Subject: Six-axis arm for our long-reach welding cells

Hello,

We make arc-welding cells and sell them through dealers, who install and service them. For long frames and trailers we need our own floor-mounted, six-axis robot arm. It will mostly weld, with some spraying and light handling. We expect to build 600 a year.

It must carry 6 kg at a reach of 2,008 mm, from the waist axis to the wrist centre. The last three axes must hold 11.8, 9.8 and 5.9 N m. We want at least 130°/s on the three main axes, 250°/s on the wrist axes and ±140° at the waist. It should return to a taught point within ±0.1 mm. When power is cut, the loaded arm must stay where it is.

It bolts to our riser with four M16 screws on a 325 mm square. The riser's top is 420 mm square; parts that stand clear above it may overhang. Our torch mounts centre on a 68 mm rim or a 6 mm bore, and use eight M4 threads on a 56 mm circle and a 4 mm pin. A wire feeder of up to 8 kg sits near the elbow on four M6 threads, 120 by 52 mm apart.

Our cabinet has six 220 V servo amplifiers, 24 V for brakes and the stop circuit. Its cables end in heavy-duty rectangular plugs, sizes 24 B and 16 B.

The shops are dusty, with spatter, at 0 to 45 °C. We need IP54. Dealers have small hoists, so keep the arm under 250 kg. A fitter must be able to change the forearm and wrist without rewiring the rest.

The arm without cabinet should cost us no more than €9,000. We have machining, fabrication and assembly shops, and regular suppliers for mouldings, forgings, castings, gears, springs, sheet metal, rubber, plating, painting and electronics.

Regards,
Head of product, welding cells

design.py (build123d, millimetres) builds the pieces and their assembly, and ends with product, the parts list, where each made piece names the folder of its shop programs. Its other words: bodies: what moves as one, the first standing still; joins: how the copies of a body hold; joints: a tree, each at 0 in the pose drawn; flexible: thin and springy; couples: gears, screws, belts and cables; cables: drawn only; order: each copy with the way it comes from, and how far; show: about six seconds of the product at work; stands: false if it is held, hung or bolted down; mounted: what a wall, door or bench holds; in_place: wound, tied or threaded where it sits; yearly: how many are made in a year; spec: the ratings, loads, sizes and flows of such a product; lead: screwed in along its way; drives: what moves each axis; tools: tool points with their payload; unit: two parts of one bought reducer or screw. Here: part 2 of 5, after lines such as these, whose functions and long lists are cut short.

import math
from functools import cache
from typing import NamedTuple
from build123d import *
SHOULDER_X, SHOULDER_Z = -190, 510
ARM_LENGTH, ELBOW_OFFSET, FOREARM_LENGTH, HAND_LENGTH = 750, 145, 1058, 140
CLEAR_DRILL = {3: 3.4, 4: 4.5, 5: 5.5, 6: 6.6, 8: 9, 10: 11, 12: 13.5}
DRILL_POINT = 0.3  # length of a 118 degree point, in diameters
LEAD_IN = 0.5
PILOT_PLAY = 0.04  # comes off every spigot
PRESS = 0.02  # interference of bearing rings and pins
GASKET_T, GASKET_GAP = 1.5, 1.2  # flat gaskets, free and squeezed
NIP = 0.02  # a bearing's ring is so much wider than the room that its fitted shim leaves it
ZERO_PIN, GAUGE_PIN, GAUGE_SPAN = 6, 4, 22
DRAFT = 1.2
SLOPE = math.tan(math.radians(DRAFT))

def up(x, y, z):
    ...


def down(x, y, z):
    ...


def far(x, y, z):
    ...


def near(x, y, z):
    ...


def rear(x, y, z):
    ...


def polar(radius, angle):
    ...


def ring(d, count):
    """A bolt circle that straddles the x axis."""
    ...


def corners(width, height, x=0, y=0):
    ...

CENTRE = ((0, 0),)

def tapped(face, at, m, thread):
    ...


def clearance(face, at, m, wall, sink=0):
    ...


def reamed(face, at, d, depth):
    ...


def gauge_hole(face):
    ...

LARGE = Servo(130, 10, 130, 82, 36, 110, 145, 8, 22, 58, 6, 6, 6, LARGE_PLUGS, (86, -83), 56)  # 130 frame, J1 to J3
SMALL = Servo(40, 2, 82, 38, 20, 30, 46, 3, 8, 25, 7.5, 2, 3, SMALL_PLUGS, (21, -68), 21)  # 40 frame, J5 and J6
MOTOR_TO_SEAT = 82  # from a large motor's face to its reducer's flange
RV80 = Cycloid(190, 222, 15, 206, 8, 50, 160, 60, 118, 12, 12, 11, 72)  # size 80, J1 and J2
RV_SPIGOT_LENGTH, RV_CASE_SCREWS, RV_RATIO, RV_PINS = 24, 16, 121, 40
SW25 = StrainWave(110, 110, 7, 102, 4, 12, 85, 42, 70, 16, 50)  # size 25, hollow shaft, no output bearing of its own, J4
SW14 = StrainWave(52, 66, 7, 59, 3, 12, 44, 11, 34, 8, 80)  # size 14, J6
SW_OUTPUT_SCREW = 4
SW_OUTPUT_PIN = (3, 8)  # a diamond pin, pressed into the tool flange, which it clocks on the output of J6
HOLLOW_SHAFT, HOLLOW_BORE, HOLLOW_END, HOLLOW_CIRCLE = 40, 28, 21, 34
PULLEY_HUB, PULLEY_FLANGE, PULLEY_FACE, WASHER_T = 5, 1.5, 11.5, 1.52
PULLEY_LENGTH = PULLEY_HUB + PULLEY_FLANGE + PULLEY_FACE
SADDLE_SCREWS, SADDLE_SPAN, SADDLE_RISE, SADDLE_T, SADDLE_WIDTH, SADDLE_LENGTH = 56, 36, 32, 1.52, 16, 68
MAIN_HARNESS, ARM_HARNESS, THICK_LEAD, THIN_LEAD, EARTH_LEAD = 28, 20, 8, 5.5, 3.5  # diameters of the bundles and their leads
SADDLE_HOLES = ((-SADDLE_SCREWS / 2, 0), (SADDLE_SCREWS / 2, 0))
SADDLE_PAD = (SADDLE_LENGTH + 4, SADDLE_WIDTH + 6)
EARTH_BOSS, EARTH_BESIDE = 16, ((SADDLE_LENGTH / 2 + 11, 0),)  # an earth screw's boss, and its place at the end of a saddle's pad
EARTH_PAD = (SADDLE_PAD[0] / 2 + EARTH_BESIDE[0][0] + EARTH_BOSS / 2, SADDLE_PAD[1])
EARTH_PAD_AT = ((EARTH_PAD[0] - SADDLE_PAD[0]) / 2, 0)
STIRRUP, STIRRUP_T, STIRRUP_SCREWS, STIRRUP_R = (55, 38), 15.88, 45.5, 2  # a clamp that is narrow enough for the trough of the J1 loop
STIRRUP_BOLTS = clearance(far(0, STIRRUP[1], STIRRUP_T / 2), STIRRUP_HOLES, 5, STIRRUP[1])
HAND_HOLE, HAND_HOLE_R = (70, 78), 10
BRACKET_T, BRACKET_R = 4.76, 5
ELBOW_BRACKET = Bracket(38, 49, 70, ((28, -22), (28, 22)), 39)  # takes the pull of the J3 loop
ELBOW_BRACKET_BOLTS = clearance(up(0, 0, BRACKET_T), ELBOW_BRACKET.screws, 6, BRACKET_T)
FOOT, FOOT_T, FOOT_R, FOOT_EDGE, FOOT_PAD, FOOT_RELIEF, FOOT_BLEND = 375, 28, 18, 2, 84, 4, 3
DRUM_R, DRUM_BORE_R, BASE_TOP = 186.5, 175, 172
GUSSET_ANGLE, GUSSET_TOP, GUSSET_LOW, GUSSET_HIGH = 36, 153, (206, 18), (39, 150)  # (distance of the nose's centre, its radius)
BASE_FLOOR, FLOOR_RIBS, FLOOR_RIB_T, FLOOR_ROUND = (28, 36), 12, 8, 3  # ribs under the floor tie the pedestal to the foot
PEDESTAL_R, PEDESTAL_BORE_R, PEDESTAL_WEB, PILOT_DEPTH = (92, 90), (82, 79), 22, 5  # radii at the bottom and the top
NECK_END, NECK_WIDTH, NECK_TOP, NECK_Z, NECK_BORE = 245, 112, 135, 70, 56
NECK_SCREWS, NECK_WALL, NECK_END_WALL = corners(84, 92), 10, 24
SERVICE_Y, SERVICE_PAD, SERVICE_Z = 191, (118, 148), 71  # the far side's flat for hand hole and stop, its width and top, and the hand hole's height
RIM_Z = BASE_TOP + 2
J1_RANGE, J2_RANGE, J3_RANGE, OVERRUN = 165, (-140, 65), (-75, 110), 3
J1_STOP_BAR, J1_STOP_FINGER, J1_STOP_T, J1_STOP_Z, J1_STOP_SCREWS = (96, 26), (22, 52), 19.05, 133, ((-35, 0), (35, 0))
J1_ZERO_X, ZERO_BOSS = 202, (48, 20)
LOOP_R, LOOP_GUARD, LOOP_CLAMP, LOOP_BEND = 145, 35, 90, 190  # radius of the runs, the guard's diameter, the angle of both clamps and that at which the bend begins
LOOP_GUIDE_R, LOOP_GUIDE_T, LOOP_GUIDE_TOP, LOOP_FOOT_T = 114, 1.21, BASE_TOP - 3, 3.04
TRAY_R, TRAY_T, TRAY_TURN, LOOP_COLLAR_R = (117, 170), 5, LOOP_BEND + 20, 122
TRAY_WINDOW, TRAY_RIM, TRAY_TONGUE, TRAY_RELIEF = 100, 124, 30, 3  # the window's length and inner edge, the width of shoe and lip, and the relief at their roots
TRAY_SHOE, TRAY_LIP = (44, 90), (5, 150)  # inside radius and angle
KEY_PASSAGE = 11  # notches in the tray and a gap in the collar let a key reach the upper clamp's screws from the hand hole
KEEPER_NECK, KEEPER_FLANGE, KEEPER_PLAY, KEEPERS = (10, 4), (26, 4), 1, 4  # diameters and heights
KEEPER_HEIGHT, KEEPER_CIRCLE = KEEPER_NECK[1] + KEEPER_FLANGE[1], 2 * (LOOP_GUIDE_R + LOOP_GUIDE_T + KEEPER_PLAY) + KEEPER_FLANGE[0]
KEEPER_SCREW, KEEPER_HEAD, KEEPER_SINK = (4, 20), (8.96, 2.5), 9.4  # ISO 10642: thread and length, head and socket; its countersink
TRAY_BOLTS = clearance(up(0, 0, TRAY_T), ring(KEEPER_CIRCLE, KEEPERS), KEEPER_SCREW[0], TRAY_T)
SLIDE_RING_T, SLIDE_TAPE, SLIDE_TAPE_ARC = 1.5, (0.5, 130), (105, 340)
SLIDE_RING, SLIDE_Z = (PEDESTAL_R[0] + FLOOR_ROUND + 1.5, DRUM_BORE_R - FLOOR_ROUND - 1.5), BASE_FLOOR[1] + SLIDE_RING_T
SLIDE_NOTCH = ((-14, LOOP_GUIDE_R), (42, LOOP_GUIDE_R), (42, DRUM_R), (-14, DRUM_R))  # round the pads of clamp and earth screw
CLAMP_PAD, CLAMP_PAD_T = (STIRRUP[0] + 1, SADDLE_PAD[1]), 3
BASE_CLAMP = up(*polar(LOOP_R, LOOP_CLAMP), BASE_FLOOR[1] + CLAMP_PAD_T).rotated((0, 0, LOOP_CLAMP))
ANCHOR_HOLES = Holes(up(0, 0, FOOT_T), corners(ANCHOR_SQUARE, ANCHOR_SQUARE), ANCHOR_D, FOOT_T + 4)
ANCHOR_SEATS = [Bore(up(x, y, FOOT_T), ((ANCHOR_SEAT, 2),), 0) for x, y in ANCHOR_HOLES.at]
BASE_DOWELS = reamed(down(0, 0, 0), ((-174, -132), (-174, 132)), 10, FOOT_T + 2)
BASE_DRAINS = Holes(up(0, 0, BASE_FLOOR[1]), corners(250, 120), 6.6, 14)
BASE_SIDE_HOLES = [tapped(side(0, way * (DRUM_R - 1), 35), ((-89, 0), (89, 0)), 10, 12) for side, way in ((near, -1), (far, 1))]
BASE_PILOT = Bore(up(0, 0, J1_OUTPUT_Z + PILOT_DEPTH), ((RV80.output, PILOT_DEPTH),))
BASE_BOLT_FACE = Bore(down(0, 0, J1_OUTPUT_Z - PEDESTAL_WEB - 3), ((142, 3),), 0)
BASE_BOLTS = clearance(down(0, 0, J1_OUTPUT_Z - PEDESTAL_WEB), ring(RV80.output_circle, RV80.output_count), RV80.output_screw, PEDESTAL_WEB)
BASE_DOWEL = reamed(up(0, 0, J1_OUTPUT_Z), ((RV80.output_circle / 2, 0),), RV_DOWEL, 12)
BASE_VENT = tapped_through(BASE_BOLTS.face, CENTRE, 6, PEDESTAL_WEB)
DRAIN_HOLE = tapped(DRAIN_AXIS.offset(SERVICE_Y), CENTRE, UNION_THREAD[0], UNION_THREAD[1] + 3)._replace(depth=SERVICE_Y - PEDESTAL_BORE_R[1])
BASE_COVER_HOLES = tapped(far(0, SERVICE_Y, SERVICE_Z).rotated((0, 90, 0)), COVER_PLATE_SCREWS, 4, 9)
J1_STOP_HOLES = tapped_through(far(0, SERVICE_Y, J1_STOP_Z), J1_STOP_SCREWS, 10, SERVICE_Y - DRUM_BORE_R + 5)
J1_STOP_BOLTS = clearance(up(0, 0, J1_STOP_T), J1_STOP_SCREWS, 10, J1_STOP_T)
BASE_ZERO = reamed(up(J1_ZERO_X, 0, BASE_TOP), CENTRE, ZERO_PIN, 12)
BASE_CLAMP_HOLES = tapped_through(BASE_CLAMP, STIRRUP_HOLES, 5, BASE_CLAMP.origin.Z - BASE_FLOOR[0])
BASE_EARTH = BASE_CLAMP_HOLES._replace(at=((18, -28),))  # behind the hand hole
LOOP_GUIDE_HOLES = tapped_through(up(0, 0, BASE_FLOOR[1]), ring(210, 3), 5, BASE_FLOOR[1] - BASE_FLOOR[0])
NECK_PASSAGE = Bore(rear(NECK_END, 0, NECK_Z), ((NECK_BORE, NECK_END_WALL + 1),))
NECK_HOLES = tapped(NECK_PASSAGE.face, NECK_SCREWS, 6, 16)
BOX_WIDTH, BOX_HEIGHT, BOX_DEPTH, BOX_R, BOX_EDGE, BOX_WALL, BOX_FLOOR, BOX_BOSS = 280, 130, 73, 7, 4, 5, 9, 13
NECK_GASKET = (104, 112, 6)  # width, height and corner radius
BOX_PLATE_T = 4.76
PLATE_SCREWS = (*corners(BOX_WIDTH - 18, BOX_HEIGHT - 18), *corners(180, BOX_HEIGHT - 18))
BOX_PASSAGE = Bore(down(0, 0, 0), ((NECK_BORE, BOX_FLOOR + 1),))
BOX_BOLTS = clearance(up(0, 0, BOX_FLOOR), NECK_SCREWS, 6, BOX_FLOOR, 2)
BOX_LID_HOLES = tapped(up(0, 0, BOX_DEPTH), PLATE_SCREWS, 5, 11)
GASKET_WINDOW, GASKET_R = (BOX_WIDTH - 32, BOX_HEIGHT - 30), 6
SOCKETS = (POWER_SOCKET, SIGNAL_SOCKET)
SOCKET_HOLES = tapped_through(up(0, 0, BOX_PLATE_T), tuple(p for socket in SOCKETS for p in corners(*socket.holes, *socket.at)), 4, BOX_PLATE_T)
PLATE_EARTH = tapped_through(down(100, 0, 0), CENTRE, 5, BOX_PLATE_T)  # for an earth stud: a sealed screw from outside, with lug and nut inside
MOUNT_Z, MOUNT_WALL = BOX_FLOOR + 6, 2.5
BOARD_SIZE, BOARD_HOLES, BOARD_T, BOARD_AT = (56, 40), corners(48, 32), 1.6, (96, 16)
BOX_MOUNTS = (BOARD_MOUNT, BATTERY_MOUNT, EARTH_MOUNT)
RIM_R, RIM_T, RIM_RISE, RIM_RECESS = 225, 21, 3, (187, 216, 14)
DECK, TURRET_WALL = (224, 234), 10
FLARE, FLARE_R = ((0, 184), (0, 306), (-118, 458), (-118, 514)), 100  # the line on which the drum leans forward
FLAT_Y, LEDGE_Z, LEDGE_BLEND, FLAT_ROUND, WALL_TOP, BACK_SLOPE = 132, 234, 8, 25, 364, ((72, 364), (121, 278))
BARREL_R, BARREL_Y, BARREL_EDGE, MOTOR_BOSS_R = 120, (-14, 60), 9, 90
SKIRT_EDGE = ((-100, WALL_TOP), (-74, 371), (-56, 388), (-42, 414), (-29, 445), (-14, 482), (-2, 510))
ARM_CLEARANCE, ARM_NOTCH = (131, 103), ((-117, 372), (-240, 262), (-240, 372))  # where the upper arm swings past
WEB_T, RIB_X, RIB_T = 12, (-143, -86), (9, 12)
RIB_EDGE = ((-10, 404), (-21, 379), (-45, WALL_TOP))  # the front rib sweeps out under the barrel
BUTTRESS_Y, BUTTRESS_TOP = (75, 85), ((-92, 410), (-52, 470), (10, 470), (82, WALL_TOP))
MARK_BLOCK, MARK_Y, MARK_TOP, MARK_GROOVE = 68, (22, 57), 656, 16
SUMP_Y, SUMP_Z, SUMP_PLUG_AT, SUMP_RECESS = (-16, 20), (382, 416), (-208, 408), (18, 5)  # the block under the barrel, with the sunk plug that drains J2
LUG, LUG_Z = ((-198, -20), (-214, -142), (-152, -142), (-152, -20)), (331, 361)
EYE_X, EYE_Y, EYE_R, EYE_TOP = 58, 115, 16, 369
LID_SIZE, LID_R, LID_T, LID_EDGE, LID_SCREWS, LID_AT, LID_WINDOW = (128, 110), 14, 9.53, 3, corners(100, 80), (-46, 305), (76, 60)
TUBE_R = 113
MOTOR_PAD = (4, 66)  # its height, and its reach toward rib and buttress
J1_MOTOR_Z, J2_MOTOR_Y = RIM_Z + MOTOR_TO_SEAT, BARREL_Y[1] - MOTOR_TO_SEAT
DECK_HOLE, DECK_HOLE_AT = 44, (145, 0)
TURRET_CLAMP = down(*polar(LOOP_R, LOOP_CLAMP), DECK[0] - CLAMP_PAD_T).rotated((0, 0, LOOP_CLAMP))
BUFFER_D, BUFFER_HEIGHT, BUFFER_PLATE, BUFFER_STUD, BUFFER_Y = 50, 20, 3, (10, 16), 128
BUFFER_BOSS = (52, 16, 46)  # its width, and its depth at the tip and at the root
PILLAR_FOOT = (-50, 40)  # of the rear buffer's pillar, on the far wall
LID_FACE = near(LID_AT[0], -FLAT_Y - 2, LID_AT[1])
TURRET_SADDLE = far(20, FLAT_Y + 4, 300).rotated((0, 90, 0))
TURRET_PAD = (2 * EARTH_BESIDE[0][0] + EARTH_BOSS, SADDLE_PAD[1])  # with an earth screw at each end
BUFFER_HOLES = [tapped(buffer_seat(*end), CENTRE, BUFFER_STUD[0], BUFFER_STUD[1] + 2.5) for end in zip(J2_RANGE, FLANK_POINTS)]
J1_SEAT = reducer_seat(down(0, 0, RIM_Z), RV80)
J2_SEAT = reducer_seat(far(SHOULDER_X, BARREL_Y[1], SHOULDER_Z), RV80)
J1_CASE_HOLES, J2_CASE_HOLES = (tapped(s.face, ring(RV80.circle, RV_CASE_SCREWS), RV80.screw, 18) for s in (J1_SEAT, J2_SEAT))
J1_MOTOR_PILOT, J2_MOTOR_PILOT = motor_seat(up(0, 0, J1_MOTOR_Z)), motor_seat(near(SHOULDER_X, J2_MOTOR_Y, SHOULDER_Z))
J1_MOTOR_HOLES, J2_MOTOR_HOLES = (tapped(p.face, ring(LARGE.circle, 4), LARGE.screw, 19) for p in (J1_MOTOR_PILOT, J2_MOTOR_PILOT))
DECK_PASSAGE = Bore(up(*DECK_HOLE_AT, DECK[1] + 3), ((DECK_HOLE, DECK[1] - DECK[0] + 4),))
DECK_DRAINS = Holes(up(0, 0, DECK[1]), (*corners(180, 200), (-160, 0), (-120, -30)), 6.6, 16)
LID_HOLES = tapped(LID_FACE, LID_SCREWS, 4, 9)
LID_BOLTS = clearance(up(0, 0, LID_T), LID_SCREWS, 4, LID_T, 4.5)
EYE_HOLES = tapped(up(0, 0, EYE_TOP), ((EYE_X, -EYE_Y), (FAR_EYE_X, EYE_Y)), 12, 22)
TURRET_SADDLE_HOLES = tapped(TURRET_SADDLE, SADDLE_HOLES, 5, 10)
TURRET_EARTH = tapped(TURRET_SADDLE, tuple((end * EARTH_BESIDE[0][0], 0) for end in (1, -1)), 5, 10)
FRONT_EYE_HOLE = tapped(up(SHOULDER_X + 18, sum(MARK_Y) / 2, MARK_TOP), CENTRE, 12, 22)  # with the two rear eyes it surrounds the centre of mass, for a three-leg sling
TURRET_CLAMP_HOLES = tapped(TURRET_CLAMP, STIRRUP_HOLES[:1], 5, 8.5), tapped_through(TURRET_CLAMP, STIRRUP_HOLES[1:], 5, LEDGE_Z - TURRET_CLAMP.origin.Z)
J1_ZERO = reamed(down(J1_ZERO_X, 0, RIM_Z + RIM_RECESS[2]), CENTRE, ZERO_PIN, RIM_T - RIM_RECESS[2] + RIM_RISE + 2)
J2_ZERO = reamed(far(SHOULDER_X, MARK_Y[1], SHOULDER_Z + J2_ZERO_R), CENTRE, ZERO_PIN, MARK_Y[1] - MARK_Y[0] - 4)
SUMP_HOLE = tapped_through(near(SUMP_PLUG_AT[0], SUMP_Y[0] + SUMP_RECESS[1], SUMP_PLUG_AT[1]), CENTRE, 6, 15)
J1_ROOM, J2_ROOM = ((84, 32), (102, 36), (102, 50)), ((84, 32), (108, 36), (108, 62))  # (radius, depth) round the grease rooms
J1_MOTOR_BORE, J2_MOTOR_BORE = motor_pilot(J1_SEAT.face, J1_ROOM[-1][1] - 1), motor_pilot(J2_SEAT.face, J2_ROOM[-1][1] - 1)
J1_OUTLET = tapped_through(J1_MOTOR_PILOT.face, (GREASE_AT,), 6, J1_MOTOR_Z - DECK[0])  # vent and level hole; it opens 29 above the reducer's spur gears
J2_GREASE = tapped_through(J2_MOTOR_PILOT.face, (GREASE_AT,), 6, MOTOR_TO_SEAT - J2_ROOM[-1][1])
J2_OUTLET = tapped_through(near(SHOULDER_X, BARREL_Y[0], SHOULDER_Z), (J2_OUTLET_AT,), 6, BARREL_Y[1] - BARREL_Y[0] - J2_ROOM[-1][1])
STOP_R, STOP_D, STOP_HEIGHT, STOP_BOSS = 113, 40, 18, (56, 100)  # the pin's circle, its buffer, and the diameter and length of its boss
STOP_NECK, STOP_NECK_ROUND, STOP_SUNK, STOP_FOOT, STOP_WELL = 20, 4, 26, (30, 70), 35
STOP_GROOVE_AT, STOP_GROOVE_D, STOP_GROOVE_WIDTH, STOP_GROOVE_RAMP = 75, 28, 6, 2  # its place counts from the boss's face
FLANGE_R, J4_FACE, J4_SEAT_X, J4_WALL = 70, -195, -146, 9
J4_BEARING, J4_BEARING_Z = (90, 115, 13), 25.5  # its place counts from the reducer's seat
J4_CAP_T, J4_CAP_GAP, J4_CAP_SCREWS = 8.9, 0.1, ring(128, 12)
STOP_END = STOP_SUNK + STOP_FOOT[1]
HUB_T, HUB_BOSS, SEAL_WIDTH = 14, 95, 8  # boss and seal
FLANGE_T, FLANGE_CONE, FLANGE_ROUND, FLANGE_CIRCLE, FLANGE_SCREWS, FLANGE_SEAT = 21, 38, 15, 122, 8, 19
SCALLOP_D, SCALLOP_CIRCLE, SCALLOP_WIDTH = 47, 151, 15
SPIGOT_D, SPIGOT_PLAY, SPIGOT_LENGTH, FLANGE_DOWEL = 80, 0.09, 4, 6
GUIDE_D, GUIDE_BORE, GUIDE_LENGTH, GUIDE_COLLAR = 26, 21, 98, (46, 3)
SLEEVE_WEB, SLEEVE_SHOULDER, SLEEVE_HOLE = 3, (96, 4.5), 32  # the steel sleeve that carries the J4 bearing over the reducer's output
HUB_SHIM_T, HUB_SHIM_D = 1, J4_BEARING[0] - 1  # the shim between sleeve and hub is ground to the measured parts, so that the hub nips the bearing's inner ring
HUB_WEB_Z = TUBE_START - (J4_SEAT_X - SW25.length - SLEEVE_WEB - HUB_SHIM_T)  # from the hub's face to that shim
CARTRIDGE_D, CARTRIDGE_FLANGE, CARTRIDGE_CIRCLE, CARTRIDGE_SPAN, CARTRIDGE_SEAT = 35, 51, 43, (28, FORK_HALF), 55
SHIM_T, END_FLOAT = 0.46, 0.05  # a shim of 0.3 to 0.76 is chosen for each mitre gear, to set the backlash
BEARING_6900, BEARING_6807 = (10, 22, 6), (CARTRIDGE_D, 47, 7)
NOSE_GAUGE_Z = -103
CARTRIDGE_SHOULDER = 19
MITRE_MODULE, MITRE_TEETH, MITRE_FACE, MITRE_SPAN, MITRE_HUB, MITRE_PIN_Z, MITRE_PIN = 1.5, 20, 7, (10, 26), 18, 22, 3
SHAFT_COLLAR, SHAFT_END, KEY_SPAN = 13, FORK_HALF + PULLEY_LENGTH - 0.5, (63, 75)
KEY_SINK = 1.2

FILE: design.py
# The tool is centred by the 6 H7 bore or the 68 h7 rim, and clocked by a 4 H7 pin hole between two of its threads.
TOOL_D, TOOL_T, TOOL_RECESS, TOOL_CENTRE, TOOL_CIRCLE, TOOL_PIN, TOOL_PIN_ANGLE = 68, 18.5, 2.5, 6, 56, 4, 135
TOOL_TURN = 180 / SW14.output_count  # at J6's zero, two of the threads lie across the fork
TOOL_BOLTS = clearance(up(0, 0, 0), ring(SW14.output_circle, SW14.output_count), SW_OUTPUT_SCREW, TOOL_T - TOOL_RECESS, 7)
TOOL_HOLES = tapped(up(0, 0, 0), ring(TOOL_CIRCLE, SW14.output_count), 4, 9)
TOOL_PIN_HOLE = reamed(up(0, 0, 0), (polar(TOOL_CIRCLE / 2, TOOL_PIN_ANGLE),), TOOL_PIN, 7)
TOOL_DOWEL = reamed(down(0, 0, TOOL_RECESS - TOOL_T), ((SW14.output_circle / 2, 0),), SW_OUTPUT_PIN[0], SW_OUTPUT_PIN[1] / 2)
TOOL_GAUGE = gauge_hole(rear(*polar(TOOL_D / 2, -90 - TOOL_TURN), GAUGE_SPAN - NOSE_GAUGE_Z - HAND_LENGTH).rotated((0, 0, -90 - TOOL_TURN)))
WHEEL_WEB, WHEEL_BORE = 3.5, 27.5
WHEEL_BOLTS = clearance(up(0, 0, PULLEY_LENGTH), ring(HOLLOW_CIRCLE, 4), 3, WHEEL_WEB)

# ---------------------------------------------------------------- leads
# Each lead's diameter, then its place as (radius, angle) in the main, the arm and the wrist harness
LEADS = {
    "J1 power": (THICK_LEAD, (4.7, 90)), "J1 encoder": (THIN_LEAD, (11.3, 120)),
    "J2 power": (THICK_LEAD, (4.7, 210)), "J2 encoder": (THIN_LEAD, (11.3, 160)),
    "J3 power": (THICK_LEAD, (4.7, 330), (0, 0)), "J3 encoder": (THIN_LEAD, (11.3, 200), (7, 0)),
    "J4 power": (THIN_LEAD, (11.3, 240), (7, 51)), "J4 encoder": (THIN_LEAD, (11.3, 280), (7, 103)),
    "J5 power": (THIN_LEAD, (11.3, 320), (7, 154), (4, 45)), "J5 encoder": (THIN_LEAD, (11.3, 0), (7, 206), (4, 315)),
    "J6 power": (THIN_LEAD, (11.3, 40), (7, 257), (4, 135)), "J6 encoder": (THIN_LEAD, (11.3, 80), (7, 309), (4, 225)),
}
EARTHS = {"turret": (EARTH_LEAD, (6.6, 30)), "base": (EARTH_LEAD, (6.6, 150))}
FAN = (1.6, 1.9, 3)  # how far each harness fans out in the bush that grips its leads one by one


def sealed_leads(k):
    """The holes of that bush, seen against the run of the harness."""
    return [(d, *polar(FAN[k] * places[k][0], -places[k][1])) for d, *places in (*LEADS.values(), *EARTHS.values()) if k < len(places)]


# ---------------------------------------------------------------- turned profiles as (radius, height), insides
WHEEL_INSIDE = [(WHEEL_BORE / 2, PULLEY_LENGTH), (WHEEL_BORE / 2, PULLEY_LENGTH - WHEEL_WEB), (HOLLOW_SHAFT / 2, PULLEY_LENGTH - WHEEL_WEB),
                (HOLLOW_SHAFT / 2, PULLEY_HUB + LEAD_IN), (HOLLOW_SHAFT / 2 + LEAD_IN, PULLEY_HUB)]
J4_BEARING_END = J4_BEARING_Z + J4_BEARING[2]
SLEEVE_R, SLEEVE_END, SLEEVE_BACK = (J4_BEARING[0] + PRESS / 2) / 2, SW25.length + SLEEVE_WEB, J4_BEARING_Z - SLEEVE_SHOULDER[1]
SLEEVE_OUTSIDE = [(SLEEVE_R - LEAD_IN, SLEEVE_END), (SLEEVE_R - PILOT_PLAY / 2, SLEEVE_END - LEAD_IN), (SLEEVE_R - PILOT_PLAY / 2, J4_BEARING_END), (SLEEVE_R, J4_BEARING_END - LEAD_IN),
                  (SLEEVE_R, J4_BEARING_Z), (SLEEVE_SHOULDER[0] / 2, J4_BEARING_Z), (SLEEVE_SHOULDER[0] / 2, SLEEVE_BACK)]
SLEEVE_INSIDE = [(SW25.output / 2 + LEAD_IN, SLEEVE_BACK), (SW25.output / 2, SLEEVE_BACK + LEAD_IN), (SW25.output / 2, SW25.length), (SLEEVE_HOLE / 2, SW25.length), (SLEEVE_HOLE / 2, SLEEVE_END)]
CAP_FRONT, CAP_NOSE_R = J4_SEAT_X - J4_FACE, (J4_BEARING[1] - PRESS - PILOT_PLAY) / 2
CAP_OUTSIDE = [(CAP_NOSE_R - 0.3, J4_BEARING_END), (CAP_NOSE_R, J4_BEARING_END + 0.3), (CAP_NOSE_R, CAP_FRONT - J4_CAP_T), (FLANGE_R, CAP_FRONT - J4_CAP_T), (FLANGE_R, CAP_FRONT)]
CAP_INSIDE = [(SW25.pilot / 2 + LEAD_IN, CAP_FRONT), (SW25.pilot / 2, CAP_FRONT - LEAD_IN), (SW25.pilot / 2, CAP_FRONT - SEAL_WIDTH), (SW25.pilot / 2 - 2.5, CAP_FRONT - SEAL_WIDTH),
              (SW25.pilot / 2 - 2.5, J4_BEARING_END)]
HUB_BACK = HUB_WEB_Z - HUB_SHIM_T - SLEEVE_END + J4_BEARING_END - NIP
HUB_OUTSIDE = [(HUB_BOSS / 2 - 0.4, HUB_BACK), (HUB_BOSS / 2, HUB_BACK + 1), (HUB_BOSS / 2, -HUB_T), (FLANGE_R - LEAD_IN, -HUB_T), (FLANGE_R, LEAD_IN - HUB_T), (FLANGE_R, 0)]
HUB_SOCKET = [(SPIGOT_D / 2 + LEAD_IN, 0), (SPIGOT_D / 2, -LEAD_IN), (SPIGOT_D / 2, -SPIGOT_LENGTH - 1), (GUIDE_D / 2 + LEAD_IN, -SPIGOT_LENGTH - 1), (GUIDE_D / 2, -SPIGOT_LENGTH - 1 - LEAD_IN)]
HUB_PILOT = [(GUIDE_D / 2, HUB_WEB_Z), (J4_BEARING[0] / 2, HUB_WEB_Z), (J4_BEARING[0] / 2, HUB_BACK + 0.3), (J4_BEARING[0] / 2 + 0.3, HUB_BACK)]
SPIGOT_R = (SPIGOT_D - SPIGOT_PLAY) / 2
TUBE_END = [(SPIGOT_R - LEAD_IN, -SPIGOT_LENGTH), (SPIGOT_R, LEAD_IN - SPIGOT_LENGTH), (SPIGOT_R, 0), (FLANGE_R, 0), (FLANGE_R, FLANGE_T)]
GUIDE_SEAT = (GUIDE_D - 0.15, 14)
GUIDE_OUTSIDE = [(GUIDE_D / 2 - 1, -GUIDE_LENGTH), (GUIDE_D / 2 - 0.5, 0.5 - GUIDE_LENGTH), (GUIDE_D / 2 - 0.5, -GUIDE_SEAT[1] - 1), (GUIDE_SEAT[0] / 2, -GUIDE_SEAT[1]),
                 (GUIDE_SEAT[0] / 2, 0), (GUIDE_COLLAR[0] / 2, 0), (GUIDE_COLLAR[0] / 2, GUIDE_COLLAR[1])]
GUIDE_MOUTH = [(GUIDE_BORE / 2, 0.8 - GUIDE_LENGTH), (GUIDE_BORE / 2 + 0.8, -GUIDE_LENGTH)]
CARTRIDGE_R = (CARTRIDGE_D - 0.02) / 2
CARTRIDGE_OUTSIDE = [(CARTRIDGE_R - LEAD_IN, CARTRIDGE_SPAN[0]), (CARTRIDGE_R, CARTRIDGE_SPAN[0] + LEAD_IN), (CARTRIDGE_R, CARTRIDGE_SEAT),
                     (CARTRIDGE_FLANGE / 2, CARTRIDGE_SEAT), (CARTRIDGE_FLANGE / 2, CARTRIDGE_SPAN[1])]
# The inner rings of a mitre shaft's bearings are pressed on two short seats; their outer rings slide into the housing.
SEAT_R, (SEAT_IN, SEAT_OUT) = (BEARING_6900[1] + PRESS / 2) / 2, (CARTRIDGE_SPAN[0] + BEARING_6900[2], CARTRIDGE_SPAN[1] - BEARING_6900[2] - END_FLOAT)
CARTRIDGE_INSIDE = [(SEAT_R + 0.3, CARTRIDGE_SPAN[1]), (SEAT_R, CARTRIDGE_SPAN[1] - 0.3), (SEAT_R, SEAT_OUT), (CARTRIDGE_SHOULDER / 2, SEAT_OUT),
                    (CARTRIDGE_SHOULDER / 2, SEAT_IN), (SEAT_R, SEAT_IN), (SEAT_R, CARTRIDGE_SPAN[0] + 0.3), (SEAT_R + 0.3, CARTRIDGE_SPAN[0])]
SHAFT_R, JOURNAL_R = (SMALL.shaft - 0.02) / 2, (BEARING_6900[0] + 0.01) / 2
SHAFT_GEAR_END = [(SHAFT_R - 0.3, MITRE_SPAN[0] + 1), (SHAFT_R, MITRE_SPAN[0] + 1.3), (SHAFT_R, MITRE_SPAN[1]), (SHAFT_COLLAR / 2, MITRE_SPAN[1])]
SHAFT_RELIEF = [(JOURNAL_R, SEAT_IN), (JOURNAL_R - 0.15, SEAT_IN + 1), (JOURNAL_R - 0.15, SEAT_OUT - 1), (JOURNAL_R, SEAT_OUT)]
SHAFT_DRIVE_END = [(SHAFT_COLLAR / 2, CARTRIDGE_SPAN[0]), (JOURNAL_R, CARTRIDGE_SPAN[0]), *SHAFT_RELIEF, (JOURNAL_R, CARTRIDGE_SPAN[1] - 0.3), (JOURNAL_R - 0.3, CARTRIDGE_SPAN[1]),
                   (SHAFT_R, CARTRIDGE_SPAN[1]), (SHAFT_R, SHAFT_END - 0.3), (SHAFT_R - 0.3, SHAFT_END)]
KEY_SEAT = Plane((SMALL.shaft / 2 - KEY_SINK, 0, 0), (0, 0, 1), (1, 0, 0))
TOOL_OUTSIDE = [(TOOL_D / 2 - 1, 0), (TOOL_D / 2, -1), (TOOL_D / 2, LEAD_IN - TOOL_T), (TOOL_D / 2 - LEAD_IN, -TOOL_T)]
TOOL_PILOT = [(SW14.output / 2 + LEAD_IN, -TOOL_T), (SW14.output / 2, LEAD_IN - TOOL_T), (SW14.output / 2, TOOL_RECESS - TOOL_T)]
STOP_TIP = [(STOP_NECK / 2 - 1, STOP_HEIGHT), (STOP_NECK / 2, STOP_HEIGHT - 1)]
STOP_GROOVE_TOP, STOP_GROOVE_BOTTOM = (side * STOP_GROOVE_WIDTH / 2 - STOP_GROOVE_AT for side in (1, -1))
STOP_GROOVE = [(STOP_FOOT[0] / 2, STOP_GROOVE_TOP + STOP_GROOVE_RAMP), (STOP_GROOVE_D / 2, STOP_GROOVE_TOP),
               (STOP_GROOVE_D / 2, STOP_GROOVE_BOTTOM), (STOP_FOOT[0] / 2, STOP_GROOVE_BOTTOM - STOP_GROOVE_RAMP)]
STOP_SHANK = [(STOP_FOOT[0] / 2, -STOP_SUNK), *STOP_GROOVE, (STOP_FOOT[0] / 2, 2 - STOP_END), (STOP_FOOT[0] / 2 - LEAD_IN, -STOP_END)]
KEEPER_OUTSIDE = [(KEEPER_NECK[0] / 2 - 0.3, 0), (KEEPER_NECK[0] / 2, -0.3), (KEEPER_NECK[0] / 2, -KEEPER_NECK[1]), (KEEPER_FLANGE[0] / 2 - LEAD_IN, -KEEPER_NECK[1]),
                  (KEEPER_FLANGE[0] / 2, -KEEPER_NECK[1] - LEAD_IN), (KEEPER_FLANGE[0] / 2, -KEEPER_HEIGHT)]


# ================================================================ features
def outline(points, plane=Plane.XY, rounds=None):
    """A face through points; rounds gives the radius at the corners with those numbers."""
    with BuildSketch(plane) as sketch:
        with BuildLine():
            Polyline(*points, close=True)
        make_face()
        for k, radius in (rounds or {}).items():
            fillet(sketch.vertices().sort_by_distance((*points[k], 0))[0], radius)
    return sketch.sketch


def turned(points, plane=Plane.XY, rounds=None, mode=Mode.ADD):
    """Revolves a profile of (radius, height) about the plane's z axis."""
    side = Plane(plane.origin, plane.x_dir, -plane.y_dir)
    return revolve(outline(points, side, rounds), Axis(plane.origin, plane.z_dir), mode=mode)


def sleeve(bore, d, z0, z1, plane=Plane.XY, mode=Mode.ADD):
    return turned([(bore / 2, z0), (d / 2, z0), (d / 2, z1), (bore / 2, z1)], plane, mode=mode)


def plate(plane, size, radius, at=CENTRE):
    with BuildSketch(plane) as sketch:
        with Locations(*at):
            RectangleRounded(*size, radius)
    return sketch.sketch


def stadium(plane, x0, x1, radius):
    """A round-ended face between two centres on the plane's x axis."""
    with BuildSketch(plane) as sketch:
        with Locations(((x0 + x1) / 2, 0)):
            SlotCenterToCenter(x1 - x0, 2 * radius)
    return sketch.sketch


def disc(plane, d, at=CENTRE):
    with BuildSketch(plane) as sketch:
        with Locations(*at):
            Circle(d / 2)
    return sketch.sketch


def block(x, y, z, mode=Mode.ADD):
    with Locations([(sum(x) / 2, sum(y) / 2, sum(z) / 2)]):
        return Box(abs(x[1] - x[0]), abs(y[1] - y[0]), abs(z[1] - z[0]), mode=mode)


def bore(*bores):
    for feature in bores:
        points, top = [(0, 0.5), (feature.steps[0][0] / 2 + 2 * feature.chamfer, 0.5)], 0
        for k, (d, depth) in enumerate(feature.steps):
            lead = feature.lead(k)
            points += [(d / 2 + lead, -top)] * (k > 0 and lead > 0) + [(d / 2, -top - lead), (d / 2, -depth)]
            top = depth
        turned([*points, (0, -top)], feature.face, mode=Mode.SUBTRACT)


def drill(*patterns):
    for holes in patterns:
        points, top = [(0, 0.5)], 0.5
        for d, depth in (holes.sink or (0, 0), (holes.tap, holes.thread), (holes.d, holes.depth)):
            if d:
                points += [(d / 2, top), (d / 2, -depth)]
                top = -depth
        hole = turned([*points, (0, top - DRILL_POINT * holes.d)], mode=Mode.PRIVATE)
        with Locations(holes.face), Locations(*holes.at):
            add(hole, mode=Mode.SUBTRACT)


def blend(radius, *places):
    """Fillets the edges that pass nearest to those places."""
    fillet([edges().sort_by_distance(place)[0] for place in places], radius)


def scallops(joint):
    """Eight seats for screw heads in the back of a forearm flange."""
    extrude(disc(joint.offset(-FLANGE_SEAT), SCALLOP_D, ring(SCALLOP_CIRCLE, FLANGE_SCREWS)), -SCALLOP_WIDTH, mode=Mode.SUBTRACT)


def earth_pad(face):
    """A saddle's pad, made longer at one end for an earth screw."""
    return plate(face, EARTH_PAD, 4, (EARTH_PAD_AT,))


def keyway(shaft, key):
    """How far from the axis a DIN 6885 keyway reaches in a hub. It is JS9 wide, and the h9 key bears on its flanks."""
    return shaft / 2 + key / 2


# ================================================================ base
def gusset_section(nose, z):
    centre, radius = nose
    x, y = polar(radius, GUSSET_ANGLE)
    back = polar(centre * math.sin(math.radians(GUSSET_ANGLE)) - 12, 90 + GUSSET_ANGLE)
    tail = (centre + x + back[0], y + back[1])
    with BuildSketch(Plane.XY.offset(z)) as sketch:
        with BuildLine():
            ThreePointArc((centre + x, -y), (centre + radius, 0), (centre + x, y))
            Polyline((centre + x, y), tail, (tail[0], -tail[1]), (centre + x, -y))
        make_face()
    return sketch.sketch


def foot_pads(plane):
    with BuildSketch(plane) as pads:
        RectangleRounded(FOOT, FOOT, FOOT_R)
        Rectangle(FOOT + 2, FOOT - 2 * FOOT_PAD, mode=Mode.SUBTRACT)
        Rectangle(FOOT - 2 * FOOT_PAD, FOOT + 2, mode=Mode.SUBTRACT)
        Circle(DRUM_BORE_R + 3, mode=Mode.SUBTRACT)
    return pads.sketch


def zero_boss(stock=0):
    return plate(BASE_ZERO.face.offset(stock), ZERO_BOSS, 9, ((-ZERO_BOSS[0] / 2 + ZERO_BOSS[1] / 2, 0),))

@cache
def base_skin(stock=0):
    """The base's outer shape, with stock on the faces that are machined."""
    with BuildPart() as skin:
        extrude(plate(up(0, 0, FOOT_RELIEF), (FOOT, FOOT), FOOT_R), FOOT_T - FOOT_RELIEF, taper=DRAFT)
        fillet(skin.faces().sort_by(Axis.Z)[-1].edges(), FOOT_EDGE)
        extrude(foot_pads(up(0, 0, FOOT_RELIEF)), -FOOT_RELIEF - stock)
        # Drum and gussets are blended into a wide plate, which is then trimmed to the foot.
        top, root = BASE_TOP + stock, FOOT_T - FOOT_EDGE - 1
        with BuildPart():
            block((-FOOT, FOOT), (-FOOT, FOOT), (root, FOOT_T))
            turned([(0, root), (DRUM_R, root), (DRUM_R - (top - root) * SLOPE, top), (0, top)])
            gusset = loft([gusset_section(GUSSET_LOW, root), gusset_section(GUSSET_HIGH, GUSSET_TOP)], ruled=True, mode=Mode.PRIVATE)
            add([gusset.rotate(Axis.Z, side + way * GUSSET_ANGLE) for side in (90, 270) for way in (-1, 1)])
            fillet(faces().filter_by(Axis.Z).sort_by_distance((FOOT, FOOT, FOOT_T))[0].inner_wires()[0].edges(), FOOT_BLEND)
            with BuildSketch(up(0, 0, root)):
                RectangleRounded(FOOT - 2 * FOOT_EDGE - 2, FOOT - 2 * FOOT_EDGE - 2, FOOT_R)
                Circle(DRUM_R + 0.2)
            extrude(amount=top, mode=Mode.INTERSECT)
        neck = [(160, -NECK_WIDTH / 2), (NECK_END + 6, -NECK_WIDTH / 2), (NECK_END + 6, NECK_WIDTH / 2), (160, NECK_WIDTH / 2)]
        extrude(outline(neck, up(0, 0, FOOT_RELIEF)), NECK_TOP - FOOT_RELIEF, taper=DRAFT)
        flat = corners(SERVICE_PAD[0], 2 * 20, 0, SERVICE_Y + 6 - 20)
        extrude(outline(flat, up(0, 0, FOOT_RELIEF), {0: 3, 1: 3}), SERVICE_PAD[1] - FOOT_RELIEF, taper=DRAFT)
        extrude(zero_boss(stock), NECK_TOP - top - 1, taper=-2)
        if not stock:
            block((NECK_END, NECK_END + 10), (-NECK_WIDTH, NECK_WIDTH), (0, BASE_TOP), Mode.SUBTRACT)
            block((-SERVICE_PAD[0], SERVICE_PAD[0]), (SERVICE_Y, SERVICE_Y + 10), (0, BASE_TOP), Mode.SUBTRACT)
        # Under the floor: the hollow of the pedestal, and a pocket between each two ribs
        web = BASE_BOLT_FACE.face.origin.Z
        turned([(0, -4), (PEDESTAL_BORE_R[0], -4), (PEDESTAL_BORE_R[1], web), (0, web)], rounds={2: 3}, mode=Mode.SUBTRACT)
        with BuildPart(mode=Mode.PRIVATE) as pocket:
            with BuildSketch(up(0, 0, FOOT_RELIEF)) as mouth:
                Circle(DRUM_BORE_R)
                Circle(PEDESTAL_R[0] - 1, mode=Mode.SUBTRACT)
                add(outline([(0, 0), *(polar(FOOT, way * 180 / FLOOR_RIBS) for way in (-1, 1))]).moved(Pos(FLOOR_RIB_T / 2 / math.sin(math.pi / FLOOR_RIBS), 0)), mode=Mode.INTERSECT)
                fillet(mouth.vertices(), 6)
            extrude(amount=BASE_FLOOR[0] - FOOT_RELIEF, taper=2)
            fillet(pocket.faces().sort_by(Axis.Z)[-1].edges(), FLOOR_ROUND)
        with PolarLocations(0, FLOOR_RIBS):
            add(pocket.part, mode=Mode.SUBTRACT)
    return skin.part


@cache
def base_room():
    """The ring-shaped room in which the harness loops round the pedestal, the way to the neck, and the hand hole."""
    top, floor, roof = BASE_PILOT.face.origin.Z, BASE_FLOOR[1], NECK_TOP - NECK_WALL
    with BuildPart() as room:
        turned([(0, top), (PEDESTAL_R[1], top), (PEDESTAL_R[0], floor), (DRUM_BORE_R, floor), (DRUM_BORE_R, BASE_TOP + 40), (0, BASE_TOP + 40)], rounds={2: FLOOR_ROUND, 3: FLOOR_ROUND})
        extrude(plate(rear(150, 0, (floor + roof) / 2), (NECK_WIDTH - 2 * NECK_WALL - 4, roof - floor), 8), NECK_END - NECK_END_WALL - 150)
        fillet(room.faces().sort_by(Axis.X)[-1].edges(), 3)
        extrude(plate(BASE_COVER_HOLES.face.offset(10), HAND_HOLE, HAND_HOLE_R), -40)
        extrude(plate(BASE_CLAMP, CLAMP_PAD, 3), -CLAMP_PAD_T - 1, mode=Mode.SUBTRACT)
        extrude(disc(BASE_CLAMP, EARTH_BOSS, BASE_EARTH.at), -CLAMP_PAD_T - 1, mode=Mode.SUBTRACT)
    return room.part


def make_base():
    with BuildPart() as base:
        add(base_skin())
        add(base_room(), mode=Mode.SUBTRACT)
        bore(BASE_PILOT, BASE_BOLT_FACE, NECK_PASSAGE, *ANCHOR_SEATS)
        drill(ANCHOR_HOLES, BASE_DOWELS, BASE_DRAINS, BASE_BOLTS, BASE_DOWEL, BASE_VENT, DRAIN_HOLE, BASE_CLAMP_HOLES, BASE_EARTH, NECK_HOLES, *BASE_SIDE_HOLES,
              BASE_COVER_HOLES, J1_STOP_HOLES, BASE_ZERO, LOOP_GUIDE_HOLES)
    return base.part


def j1_stop_blank():
    """A bar with a finger that points to -y."""
    (a, b), (c, reach) = (size / 2 for size in J1_STOP_BAR), (J1_STOP_FINGER[0] / 2, J1_STOP_FINGER[1])
    half, rounds = [(a, b), (a, -b), (c, -b), (c, -reach)], (6, 6, 8, 4)
    return outline([*half, *((-x, y) for x, y in reversed(half))], rounds=dict(enumerate((*rounds, *reversed(rounds)))))


def make_j1_stop():
    with BuildPart() as stop:
        extrude(j1_stop_blank(), J1_STOP_T, dir=(0, 0, 1))
        drill(J1_STOP_BOLTS)
    return stop.part


def slide_ring_blank():
    with BuildSketch() as blank:
        Circle(SLIDE_RING[1])
        Circle(SLIDE_RING[0], mode=Mode.SUBTRACT)
        add(outline(SLIDE_NOTCH, rounds={0: 4, 1: 4}), mode=Mode.SUBTRACT)
        with Locations(*BASE_DRAINS.at):
            Circle(BASE_DRAINS.d, mode=Mode.SUBTRACT)
        with Locations(*LOOP_GUIDE_HOLES.at):
            Circle(CLEAR_DRILL[5] / 2, mode=Mode.SUBTRACT)
    return blank.sketch


def make_slide_ring():
    with BuildPart() as slide:
        extrude(slide_ring_blank(), SLIDE_RING_T)
    return slide.part


def loop_guide_foot_blank():
    with BuildSketch() as blank:
        Circle(LOOP_GUIDE_R)
        Circle(SLIDE_RING[0], mode=Mode.SUBTRACT)
        with Locations(*LOOP_GUIDE_HOLES.at):
            Circle(CLEAR_DRILL[5] / 2, mode=Mode.SUBTRACT)
    return blank.sketch


def make_loop_guide_foot():
    with BuildPart() as foot:
        extrude(loop_guide_foot_blank(), LOOP_FOOT_T)
    return foot.part


def make_loop_guide():
    """The inner wall of the J1 loop's trough, which also keeps it from the reducer's turning flange."""
    with BuildPart() as shell:
        sleeve(2 * LOOP_GUIDE_R, 2 * (LOOP_GUIDE_R + LOOP_GUIDE_T), 0, LOOP_GUIDE_TOP - SLIDE_Z)
    return shell.part


def loop_guide_collar_blank():
    with BuildSketch() as blank:
        Circle(LOOP_COLLAR_R)
        Circle(LOOP_GUIDE_R + LOOP_GUIDE_T, mode=Mode.SUBTRACT)
        with Locations((LOOP_COLLAR_R, 0)):
            Rectangle(LOOP_COLLAR_R, KEY_PASSAGE, mode=Mode.SUBTRACT)
        fillet(blank.vertices(), 2)
    return blank.sketch


def make_loop_guide_collar():
    with BuildPart() as collar:
        extrude(loop_guide_collar_blank(), LOOP_FOOT_T)
    return collar.part


def loop_tray_blank(shoe=0, lip=0):
    """The flat ring, with its window toward +x. The tongues for shoe and lip reach so far past the start of their bends."""
    (inner, outer), start = (LOOP_R + way * TRAY_TONGUE / 2 for way in (-1, 1)), TRAY_WINDOW / 2
    end, key = start + TRAY_RELIEF, Plane.XY.rotated((0, 0, LOOP_CLAMP - TRAY_TURN))
    behind, ahead = ([(TRAY_RIM, way * end), (inner, way * end), (inner, way * (start - reach)), (outer, way * (start - reach)), (outer, way * TRAY_WINDOW), (DRUM_R, way * TRAY_WINDOW)]
                     for way, reach in ((-1, shoe), (1, lip)))
    with BuildSketch() as blank:
        Circle(TRAY_R[1])
        Circle(TRAY_R[0], mode=Mode.SUBTRACT)
        add(outline([*behind, *reversed(ahead)], rounds=dict.fromkeys((0, 1, 10, 11), TRAY_T / 2)), mode=Mode.SUBTRACT)
        add([stadium(key, LOOP_GUIDE_R, LOOP_R - STIRRUP_SCREWS / 2, KEY_PASSAGE / 2), stadium(key, LOOP_R + STIRRUP_SCREWS / 2, DRUM_R, KEY_PASSAGE / 2)], mode=Mode.SUBTRACT)
    return blank.sketch


def make_loop_tray():
    """The floor of the J1 loop's upper run. The shoe lies inside the bend and keeps its radius; the lip stands before it."""
    with BuildPart() as tray:
        extrude(loop_tray_blank(), TRAY_T)
        for way, (radius, angle) in ((-1, TRAY_SHOE), (1, TRAY_LIP)):
            root = near(LOOP_R, way * TRAY_WINDOW / 2, TRAY_T / 2)
            revolve(outline(corners(TRAY_TONGUE, TRAY_T), root), Axis((0, root.origin.Y, -radius), (way, 0, 0)), angle)
        with Locations(TRAY_BOLTS.face), Locations(*TRAY_BOLTS.at):
            CounterSinkHole(TRAY_BOLTS.d / 2, KEEPER_SINK / 2, TRAY_BOLTS.depth, 90)
    return tray.part


def make_tray_keeper():
    with BuildPart() as keeper:
        turned([(TRAY_BOLTS.d / 2, 0), *KEEPER_OUTSIDE, (TRAY_BOLTS.d / 2, -KEEPER_HEIGHT)])
    return keeper.part


def loop_clamp_blank():
    (a, b), h = (SADDLE_SPAN / 2, STIRRUP[0] / 2), STIRRUP[1]
    points = [(a, SADDLE_RISE), (a, 0), (b, 0), (b, h), (-b, h), (-b, 0), (-a, 0), (-a, SADDLE_RISE)]
    return outline(points, rounds=dict.fromkeys((0, 3, 4, 7), STIRRUP_R))


def make_loop_clamp():
    with BuildPart() as stirrup:
        extrude(loop_clamp_blank(), STIRRUP_T, dir=(0, 0, 1))
        drill(STIRRUP_BOLTS)
    return stirrup.part


@cache
def box_casting(stock=0):
    depth = BOX_DEPTH + stock
    with BuildPart() as casting:
        grown = 2 * stock * SLOPE
        extrude(plate(down(0, 0, depth), (BOX_WIDTH + grown, BOX_HEIGHT + grown), BOX_R), depth, taper=DRAFT)
        fillet(casting.faces().sort_by(Axis.Z)[0].edges(), BOX_EDGE)
        if stock:
            extrude(casting.faces().sort_by(Axis.Z)[0], stock, taper=3)
        with BuildSketch(down(0, 0, depth)) as mouth:
            Rectangle(BOX_WIDTH - 2 * BOX_WALL + grown, BOX_HEIGHT - 2 * BOX_WALL + grown)
            with Locations(*PLATE_SCREWS):
                Circle((BOX_BOSS - grown) / 2, mode=Mode.SUBTRACT)
            fillet(mouth.vertices(), 6 + grown / 2)
        room = extrude(mouth.sketch, depth - BOX_FLOOR, taper=DRAFT, mode=Mode.PRIVATE)
        add(room.fillet(3, room.faces().sort_by(Axis.Z)[0].edges()), mode=Mode.SUBTRACT)
        for holes in BOX_MOUNTS:
            extrude(disc(holes.face.offset(stock), holes.tap + 2 * MOUNT_WALL + 2 * (holes.tap > 3), holes.at), BOX_FLOOR - MOUNT_Z - stock - 1, taper=-3)
        fillet([e for wire in casting.faces().filter_by(Axis.Z).sort_by_distance((0, 0, BOX_FLOOR))[0].inner_wires() for e in wire.edges()], 2)
    return casting.part


def make_connector_box():
    with BuildPart() as box:
        add(box_casting())
        bore(BOX_PASSAGE)
        drill(BOX_BOLTS, BOX_LID_HOLES, *BOX_MOUNTS)
    return box.part


def make_neck_gasket():
    with BuildPart() as gasket:
        with BuildSketch():
            RectangleRounded(*NECK_GASKET)
            Circle(NECK_BORE / 2, mode=Mode.SUBTRACT)
            with Locations(*NECK_SCREWS):
                Circle(CLEAR_DRILL[6] / 2, mode=Mode.SUBTRACT)
        extrude(amount=GASKET_T)
    return gasket.part


def make_connector_gasket():
    with BuildPart() as gasket:
        with BuildSketch():
            RectangleRounded(BOX_WIDTH, BOX_HEIGHT, BOX_R)
            RectangleRounded(*GASKET_WINDOW, GASKET_R, mode=Mode.SUBTRACT)
            with Locations(*PLATE_SCREWS):
                Circle(CLEAR_DRILL[5] / 2, mode=Mode.SUBTRACT)
        extrude(amount=GASKET_T)
    return gasket.part


def connector_plate_blank():
    with BuildSketch() as blank:
        RectangleRounded(BOX_WIDTH, BOX_HEIGHT, BOX_R)
        for socket in SOCKETS:
            with Locations(socket.at):
                RectangleRounded(*socket.window, 2, mode=Mode.SUBTRACT)
        with Locations(*PLATE_SCREWS):
            Circle(CLEAR_DRILL[5] / 2, mode=Mode.SUBTRACT)
    return blank.sketch


def make_connector_plate():
    with BuildPart() as lid:
        extrude(connector_plate_blank(), BOX_PLATE_T)
        drill(SOCKET_HOLES, PLATE_EARTH)
    return lid.part


def make_battery_board():
    with BuildPart() as board:
        with BuildSketch():
            Rectangle(*BOARD_SIZE)
            with Locations(*BOARD_HOLES):
                Circle(1.6, mode=Mode.SUBTRACT)
        extrude(amount=BOARD_T)
    return board.part


def make_saddle():
    """Grips a harness or its couplings, and holds the battery pack."""
    a, b, t, h = SADDLE_SPAN / 2, SADDLE_LENGTH / 2, SADDLE_T, SADDLE_RISE
    half = [(a, h), (a, 0), (b, 0), (b, t), (a + t, t), (a + t, h + t)]
    bends = {0: t, 1: 2 * t, 4: t, 5: 2 * t}
    with BuildPart() as saddle:
        section = outline([*half, *((-x, z) for x, z in reversed(half))], Plane.XZ, {**bends, **{11 - k: r for k, r in bends.items()}})
        extrude(section, SADDLE_WIDTH / 2, both=True)
        extrude(disc(Plane.XY, CLEAR_DRILL[5], SADDLE_HOLES), t, mode=Mode.SUBTRACT)
    return saddle.part


def make_elbow_bracket():
    b, t = ELBOW_BRACKET, BRACKET_T
    with BuildPart() as angle:
        section = outline([(0, 0), (b.foot, 0), (b.foot, t), (t, t), (t, b.leg), (0, b.leg)], Plane.XZ, {0: BRACKET_R + t, 3: BRACKET_R})
        extrude(section, b.width / 2, both=True)
        drill(ELBOW_BRACKET_BOLTS, b.saddle_holes)
    return angle.part


# ================================================================ turret
def tub_plan(inset):
    with BuildSketch(up(0, 0, FLARE[0][1])) as plan:
        Circle(DRUM_R - inset)
        Rectangle(2 * RIM_R, 2 * (FLAT_Y - inset), mode=Mode.INTERSECT)
        fillet([v for v in plan.vertices() if abs(v.Y) > 1], FLAT_ROUND - inset)
    return plan.sketch


@cache
def tub(inset):
    """The turret's drum with a flat on each side, which leans forward as it rises until it meets the front of the shoulder barrel."""
    with BuildPart() as body:
        with BuildLine(Plane.XZ) as spine:
            FilletPolyline(*FLARE, radius=FLARE_R)
        sweep(tub_plan(inset), spine.wire(), normal=(0, 0, 1))
    return body.part


def grease_room(seat, room, beyond=6):
    """The cored room between a reducer and its motor."""
    mouth, neck, shoulder, end = RV80.spigot / 2 - 3, LARGE.pilot / 2 - 4, 3 - RV_SPIGOT_LENGTH, -MOTOR_TO_SEAT - beyond
    with BuildPart() as core:
        turned([(0, beyond), (mouth, beyond), (mouth, shoulder), (room[0][0], shoulder), *((r, -depth) for r, depth in room), (neck, -room[-1][1]), (neck, end), (0, end)], seat, {5: 3, 6: 5})
        extrude(disc(seat.offset(-MOTOR_TO_SEAT), 20, ring(LARGE.circle, 4)), 30, mode=Mode.SUBTRACT)
    return core.part


def stop_lug():
    """The plan of the lug in the rim's groove. Each flank lies flat on the J1 stop when it gets there."""
    half = 180 - J1_RANGE - OVERRUN
    flank = [tuple(Vector(r, -J1_STOP_FINGER[0] / 2).rotate(Axis.Z, half - 90))[:2] for r in (RIM_RECESS[0] - 2, RIM_RECESS[1] + 4)]
    return [*flank, *((-x, y) for x, y in reversed(flank))]


def buffer_boss(seat):
    """The bracket under a J2 buffer, which stands out from the far wall."""
    (width, tip, root), inner = BUFFER_BOSS, ARM_CLEARANCE[1] - 3 - BUFFER_Y
    r, out = width / 2, math.copysign(1, seat.y_dir.Y)
    foot = r + (r - inner) * SLOPE
    with BuildPart() as boss:
        extrude(outline([(-foot, out * inner), (foot, out * inner), (r, out * r), (-r, out * r)], seat, {2: r - 2, 3: r - 2}), root, dir=-seat.z_dir)
        side = Plane(seat.origin, seat.y_dir, seat.x_dir)
        extrude(outline([(out * inner, 0), (out * r, 0), (out * r, -tip), (out * inner, -root)], side), width, both=True, mode=Mode.INTERSECT)
    return boss.part


@cache
def turret_casting(stock=0):
    shoulder = far(SHOULDER_X, 0, SHOULDER_Z)
    with BuildPart() as hollow:
        add(tub(TURRET_WALL))
        split(bisect_by=up(0, 0, DECK[1]))
        fillet(hollow.faces().sort_by(Axis.Z)[0].edges(), 5)
    with BuildPart() as webs:
        block((-400, RIB_X[1]), (BARREL_Y[1] - WEB_T - 1, BARREL_Y[1] - 1), (DECK[1] - 2, SHOULDER_Z - 70))
        with BuildSketch(rear(RIB_X[0], 0, 0)):
            with BuildLine():
                ThreePointArc(*RIB_EDGE)
                Polyline(RIB_EDGE[2], (RIB_EDGE[2][0], DECK[1] - 2), (BARREL_Y[1] - 3, DECK[1] - 2), (BARREL_Y[1] - 3, RIB_EDGE[0][1]), RIB_EDGE[0])
            make_face()
        extrude(amount=RIB_T[0] / 2, both=True)
        add(tub(TURRET_WALL / 2), mode=Mode.INTERSECT)
    with BuildPart() as casting:
        # tub: flats at the sides, a swept edge in front, a slope behind
        add(tub(0))
        turned([(0, FLARE[0][1]), (DRUM_R, FLARE[0][1]), (DRUM_R, LEDGE_Z - 3), (FLAT_Y - 2, LEDGE_Z + 3), (0, LEDGE_Z + 3)], rounds={2: 8})
        blend(LEDGE_BLEND, *((0, side * FLAT_Y, LEDGE_Z + 3) for side in (-1, 1)))
        with BuildSketch(rear(-400, 0, 0)):
            with BuildLine():
                Spline(*SKIRT_EDGE, tangents=((1, 0), (0.4, 1)))
                Polyline(SKIRT_EDGE[-1], (ARM_CLEARANCE[1], SKIRT_EDGE[-1][1]), (ARM_CLEARANCE[1], WALL_TOP), (250, WALL_TOP), (250, 700), (-250, 700), (-250, WALL_TOP), SKIRT_EDGE[0])
            make_face()
        extrude(amount=800, mode=Mode.SUBTRACT)
        back = [(-150, 700), (-150, WALL_TOP), *BACK_SLOPE, (250, BACK_SLOPE[1][1]), (250, 700)]
        extrude(outline(back, Plane.XZ), 250, both=True, mode=Mode.SUBTRACT)
        lug = extrude(outline(LUG, up(0, 0, LUG_Z[0]), {1: 11, 2: 5}), LUG_Z[1] - LUG_Z[0], dir=(0, 0, 1), mode=Mode.PRIVATE)
        add(lug.fillet(2, lug.faces().sort_by(Axis.Z)[-1].edges()))
        add(hollow.part, mode=Mode.SUBTRACT)
        extrude(disc(shoulder.offset(BARREL_Y[1] - 0.5), 2 * ARM_CLEARANCE[0]), 100, mode=Mode.SUBTRACT)
        extrude(outline(ARM_NOTCH, near(0, ARM_CLEARANCE[1], 0)), 60, dir=(0, 1, 0), mode=Mode.SUBTRACT)
        # bosses of the J2 buffers, the rear one on a pillar
        add([buffer_boss(holes.face) for holes in BUFFER_HOLES])
        head = [BUFFER_HOLES[1].face.from_local_coords((way * BUFFER_BOSS[0] / 2, 0, -BUFFER_BOSS[1])) for way in (-1, 1)]
        pillar = [*((p.X, p.Z) for p in head), (PILLAR_FOOT[1], WALL_TOP), (PILLAR_FOOT[0], WALL_TOP)]
        extrude(outline(pillar, near(0, FLAT_Y, 0)), TURRET_WALL, dir=(0, -1, 0))
        # cheek: barrel, web, ribs and buttress
        add(webs.part)
        face, back = J2_MOTOR_Y - stock, BARREL_Y[1] + stock
        turned([(0, face), (MOTOR_BOSS_R - 2, face), (MOTOR_BOSS_R, BARREL_Y[0]), (BARREL_R + BARREL_Y[0] * SLOPE, BARREL_Y[0]), (BARREL_R, 0), (BARREL_R - back * SLOPE, back), (0, back)],
               shoulder, {3: BARREL_EDGE})
        rib = (RIB_X[1] - RIB_T[1] / 2, RIB_X[1] + RIB_T[1] / 2)
        block(rib, (0, BARREL_Y[1] - 2), (DECK[1] - 2, SHOULDER_Z - 40))
        block(rib, (0, BUTTRESS_Y[1]), (DECK[1] - 2, BUTTRESS_TOP[0][1]))
        buttress = [(BUTTRESS_TOP[0][0], DECK[1] - 2), *BUTTRESS_TOP, (BUTTRESS_TOP[-1][0], DECK[1] - 2)]
        extrude(outline(buttress, near(0, BUTTRESS_Y[1], 0), {2: 15, 3: 15}), BUTTRESS_Y[1] - BUTTRESS_Y[0], dir=(0, -1, 0))
        mark = extrude(plate(up(SHOULDER_X, sum(MARK_Y) / 2, SHOULDER_Z + 110), (MARK_BLOCK, MARK_Y[1] - MARK_Y[0]), 4), MARK_TOP - SHOULDER_Z - 110, mode=Mode.PRIVATE)
        add(mark.fillet(2, mark.faces().sort_by(Axis.Z)[-1].edges()))
        extrude(disc(down(SHOULDER_X, MARK_Y[0], MARK_TOP), MARK_GROOVE), 19, mode=Mode.SUBTRACT)
        extrude(plate(far(SHOULDER_X, SUMP_Y[0], sum(SUMP_Z) / 2), (MARK_BLOCK, SUMP_Z[1] - SUMP_Z[0]), 4), SUMP_Y[1] - SUMP_Y[0])
        extrude(disc(SUMP_HOLE.face.offset(SUMP_RECESS[1]), SUMP_RECESS[0]), -SUMP_RECESS[1], taper=10, mode=Mode.SUBTRACT)
        # rim, with the groove and the lug for the J1 stop; pads and bosses
        low, high, (r0, r1, recess) = RIM_Z - stock, RIM_Z + RIM_T, RIM_RECESS
        turned([(0, low), (r0, low), (r0 + 1, RIM_Z + recess), (r1 - 1, RIM_Z + recess), (r1, low), (RIM_R, low), (RIM_R, high),
                (DRUM_R - 1, high + RIM_RISE), (DRUM_R - 1, high + 16), (0, high + 16)], rounds={2: 3, 3: 3, 6: 3, 7: 10})
        extrude(outline(stop_lug(), up(0, 0, RIM_Z + 1)), recess, dir=(0, 0, 1))
        extrude(disc(up(0, 0, DECK[1] - 2), 2 * MOTOR_BOSS_R - 2), J1_MOTOR_Z - MOTOR_PAD[0] - DECK[1] + 2)
        with BuildSketch(up(0, 0, J1_MOTOR_Z + stock)):
            Circle(MOTOR_BOSS_R - 3)
            with Locations((-MOTOR_PAD[1], MOTOR_PAD[1])):
                Rectangle(200, 200, align=(Align.MIN, Align.MAX), mode=Mode.INTERSECT)
        extrude(amount=-MOTOR_PAD[0] - stock)
        extrude(disc(DECK_PASSAGE.face.offset(stock), DECK_HOLE + 12), -6 - stock)
        extrude(disc(EYE_HOLES.face, 2 * EYE_R, EYE_HOLES.at), -36)
        extrude(plate(LID_FACE, (LID_SIZE[0] - 2, LID_SIZE[1] - 2), LID_R - 1), -TURRET_WALL - 6, taper=-DRAFT)
        extrude(plate(TURRET_SADDLE, TURRET_PAD, 4), -TURRET_WALL - 8, taper=-DRAFT)
        if stock:
            extrude(plate(LID_FACE, (LID_SIZE[0] - 2, LID_SIZE[1] - 2), LID_R - 1), stock, taper=DRAFT)
            extrude(plate(TURRET_SADDLE, TURRET_PAD, 4), stock, taper=DRAFT)
        extrude(plate(LID_FACE.offset(10), LID_WINDOW, 12), -TURRET_WALL - 18, mode=Mode.SUBTRACT)
        # cable room under the deck, with the pad of the loop's moving clamp from wall to wall
        turned([(TUBE_R, low - 1), (DRUM_BORE_R + 3, low - 1), (DRUM_BORE_R + 1, DECK[0]), (TUBE_R + 2, DECK[0])], rounds={2: 6, 3: 6}, mode=Mode.SUBTRACT)
        extrude(plate(TURRET_CLAMP, SADDLE_PAD, 4), -CLAMP_PAD_T - 1, taper=-3)
        add([grease_room(J1_SEAT.face, J1_ROOM), grease_room(J2_SEAT.face, J2_ROOM)], mode=Mode.SUBTRACT)
    return casting.part

def make_turret():
    with BuildPart() as turret:
        add(turret_casting())
        bore(J1_SEAT, J2_SEAT, J1_MOTOR_BORE, J2_MOTOR_BORE, J1_MOTOR_PILOT, J2_MOTOR_PILOT, DECK_PASSAGE)
        drill(J1_CASE_HOLES, J2_CASE_HOLES, J1_MOTOR_HOLES, J2_MOTOR_HOLES, DECK_DRAINS, LID_HOLES, EYE_HOLES, FRONT_EYE_HOLE, TURRET_SADDLE_HOLES, TURRET_EARTH, *TURRET_CLAMP_HOLES,
              J1_OUTLET, J2_GREASE, J2_OUTLET, SUMP_HOLE, J1_ZERO, J2_ZERO, *BUFFER_HOLES)
    return turret.part


def turret_plate_blank():
    return plate(Plane.XY, LID_SIZE, LID_R)


def make_turret_plate():
    with BuildPart() as lid:
        extrude(turret_plate_blank(), LID_T)
        fillet(lid.faces().sort_by(Axis.Z)[-1].edges(), LID_EDGE)
        drill(LID_BOLTS)
    return lid.part
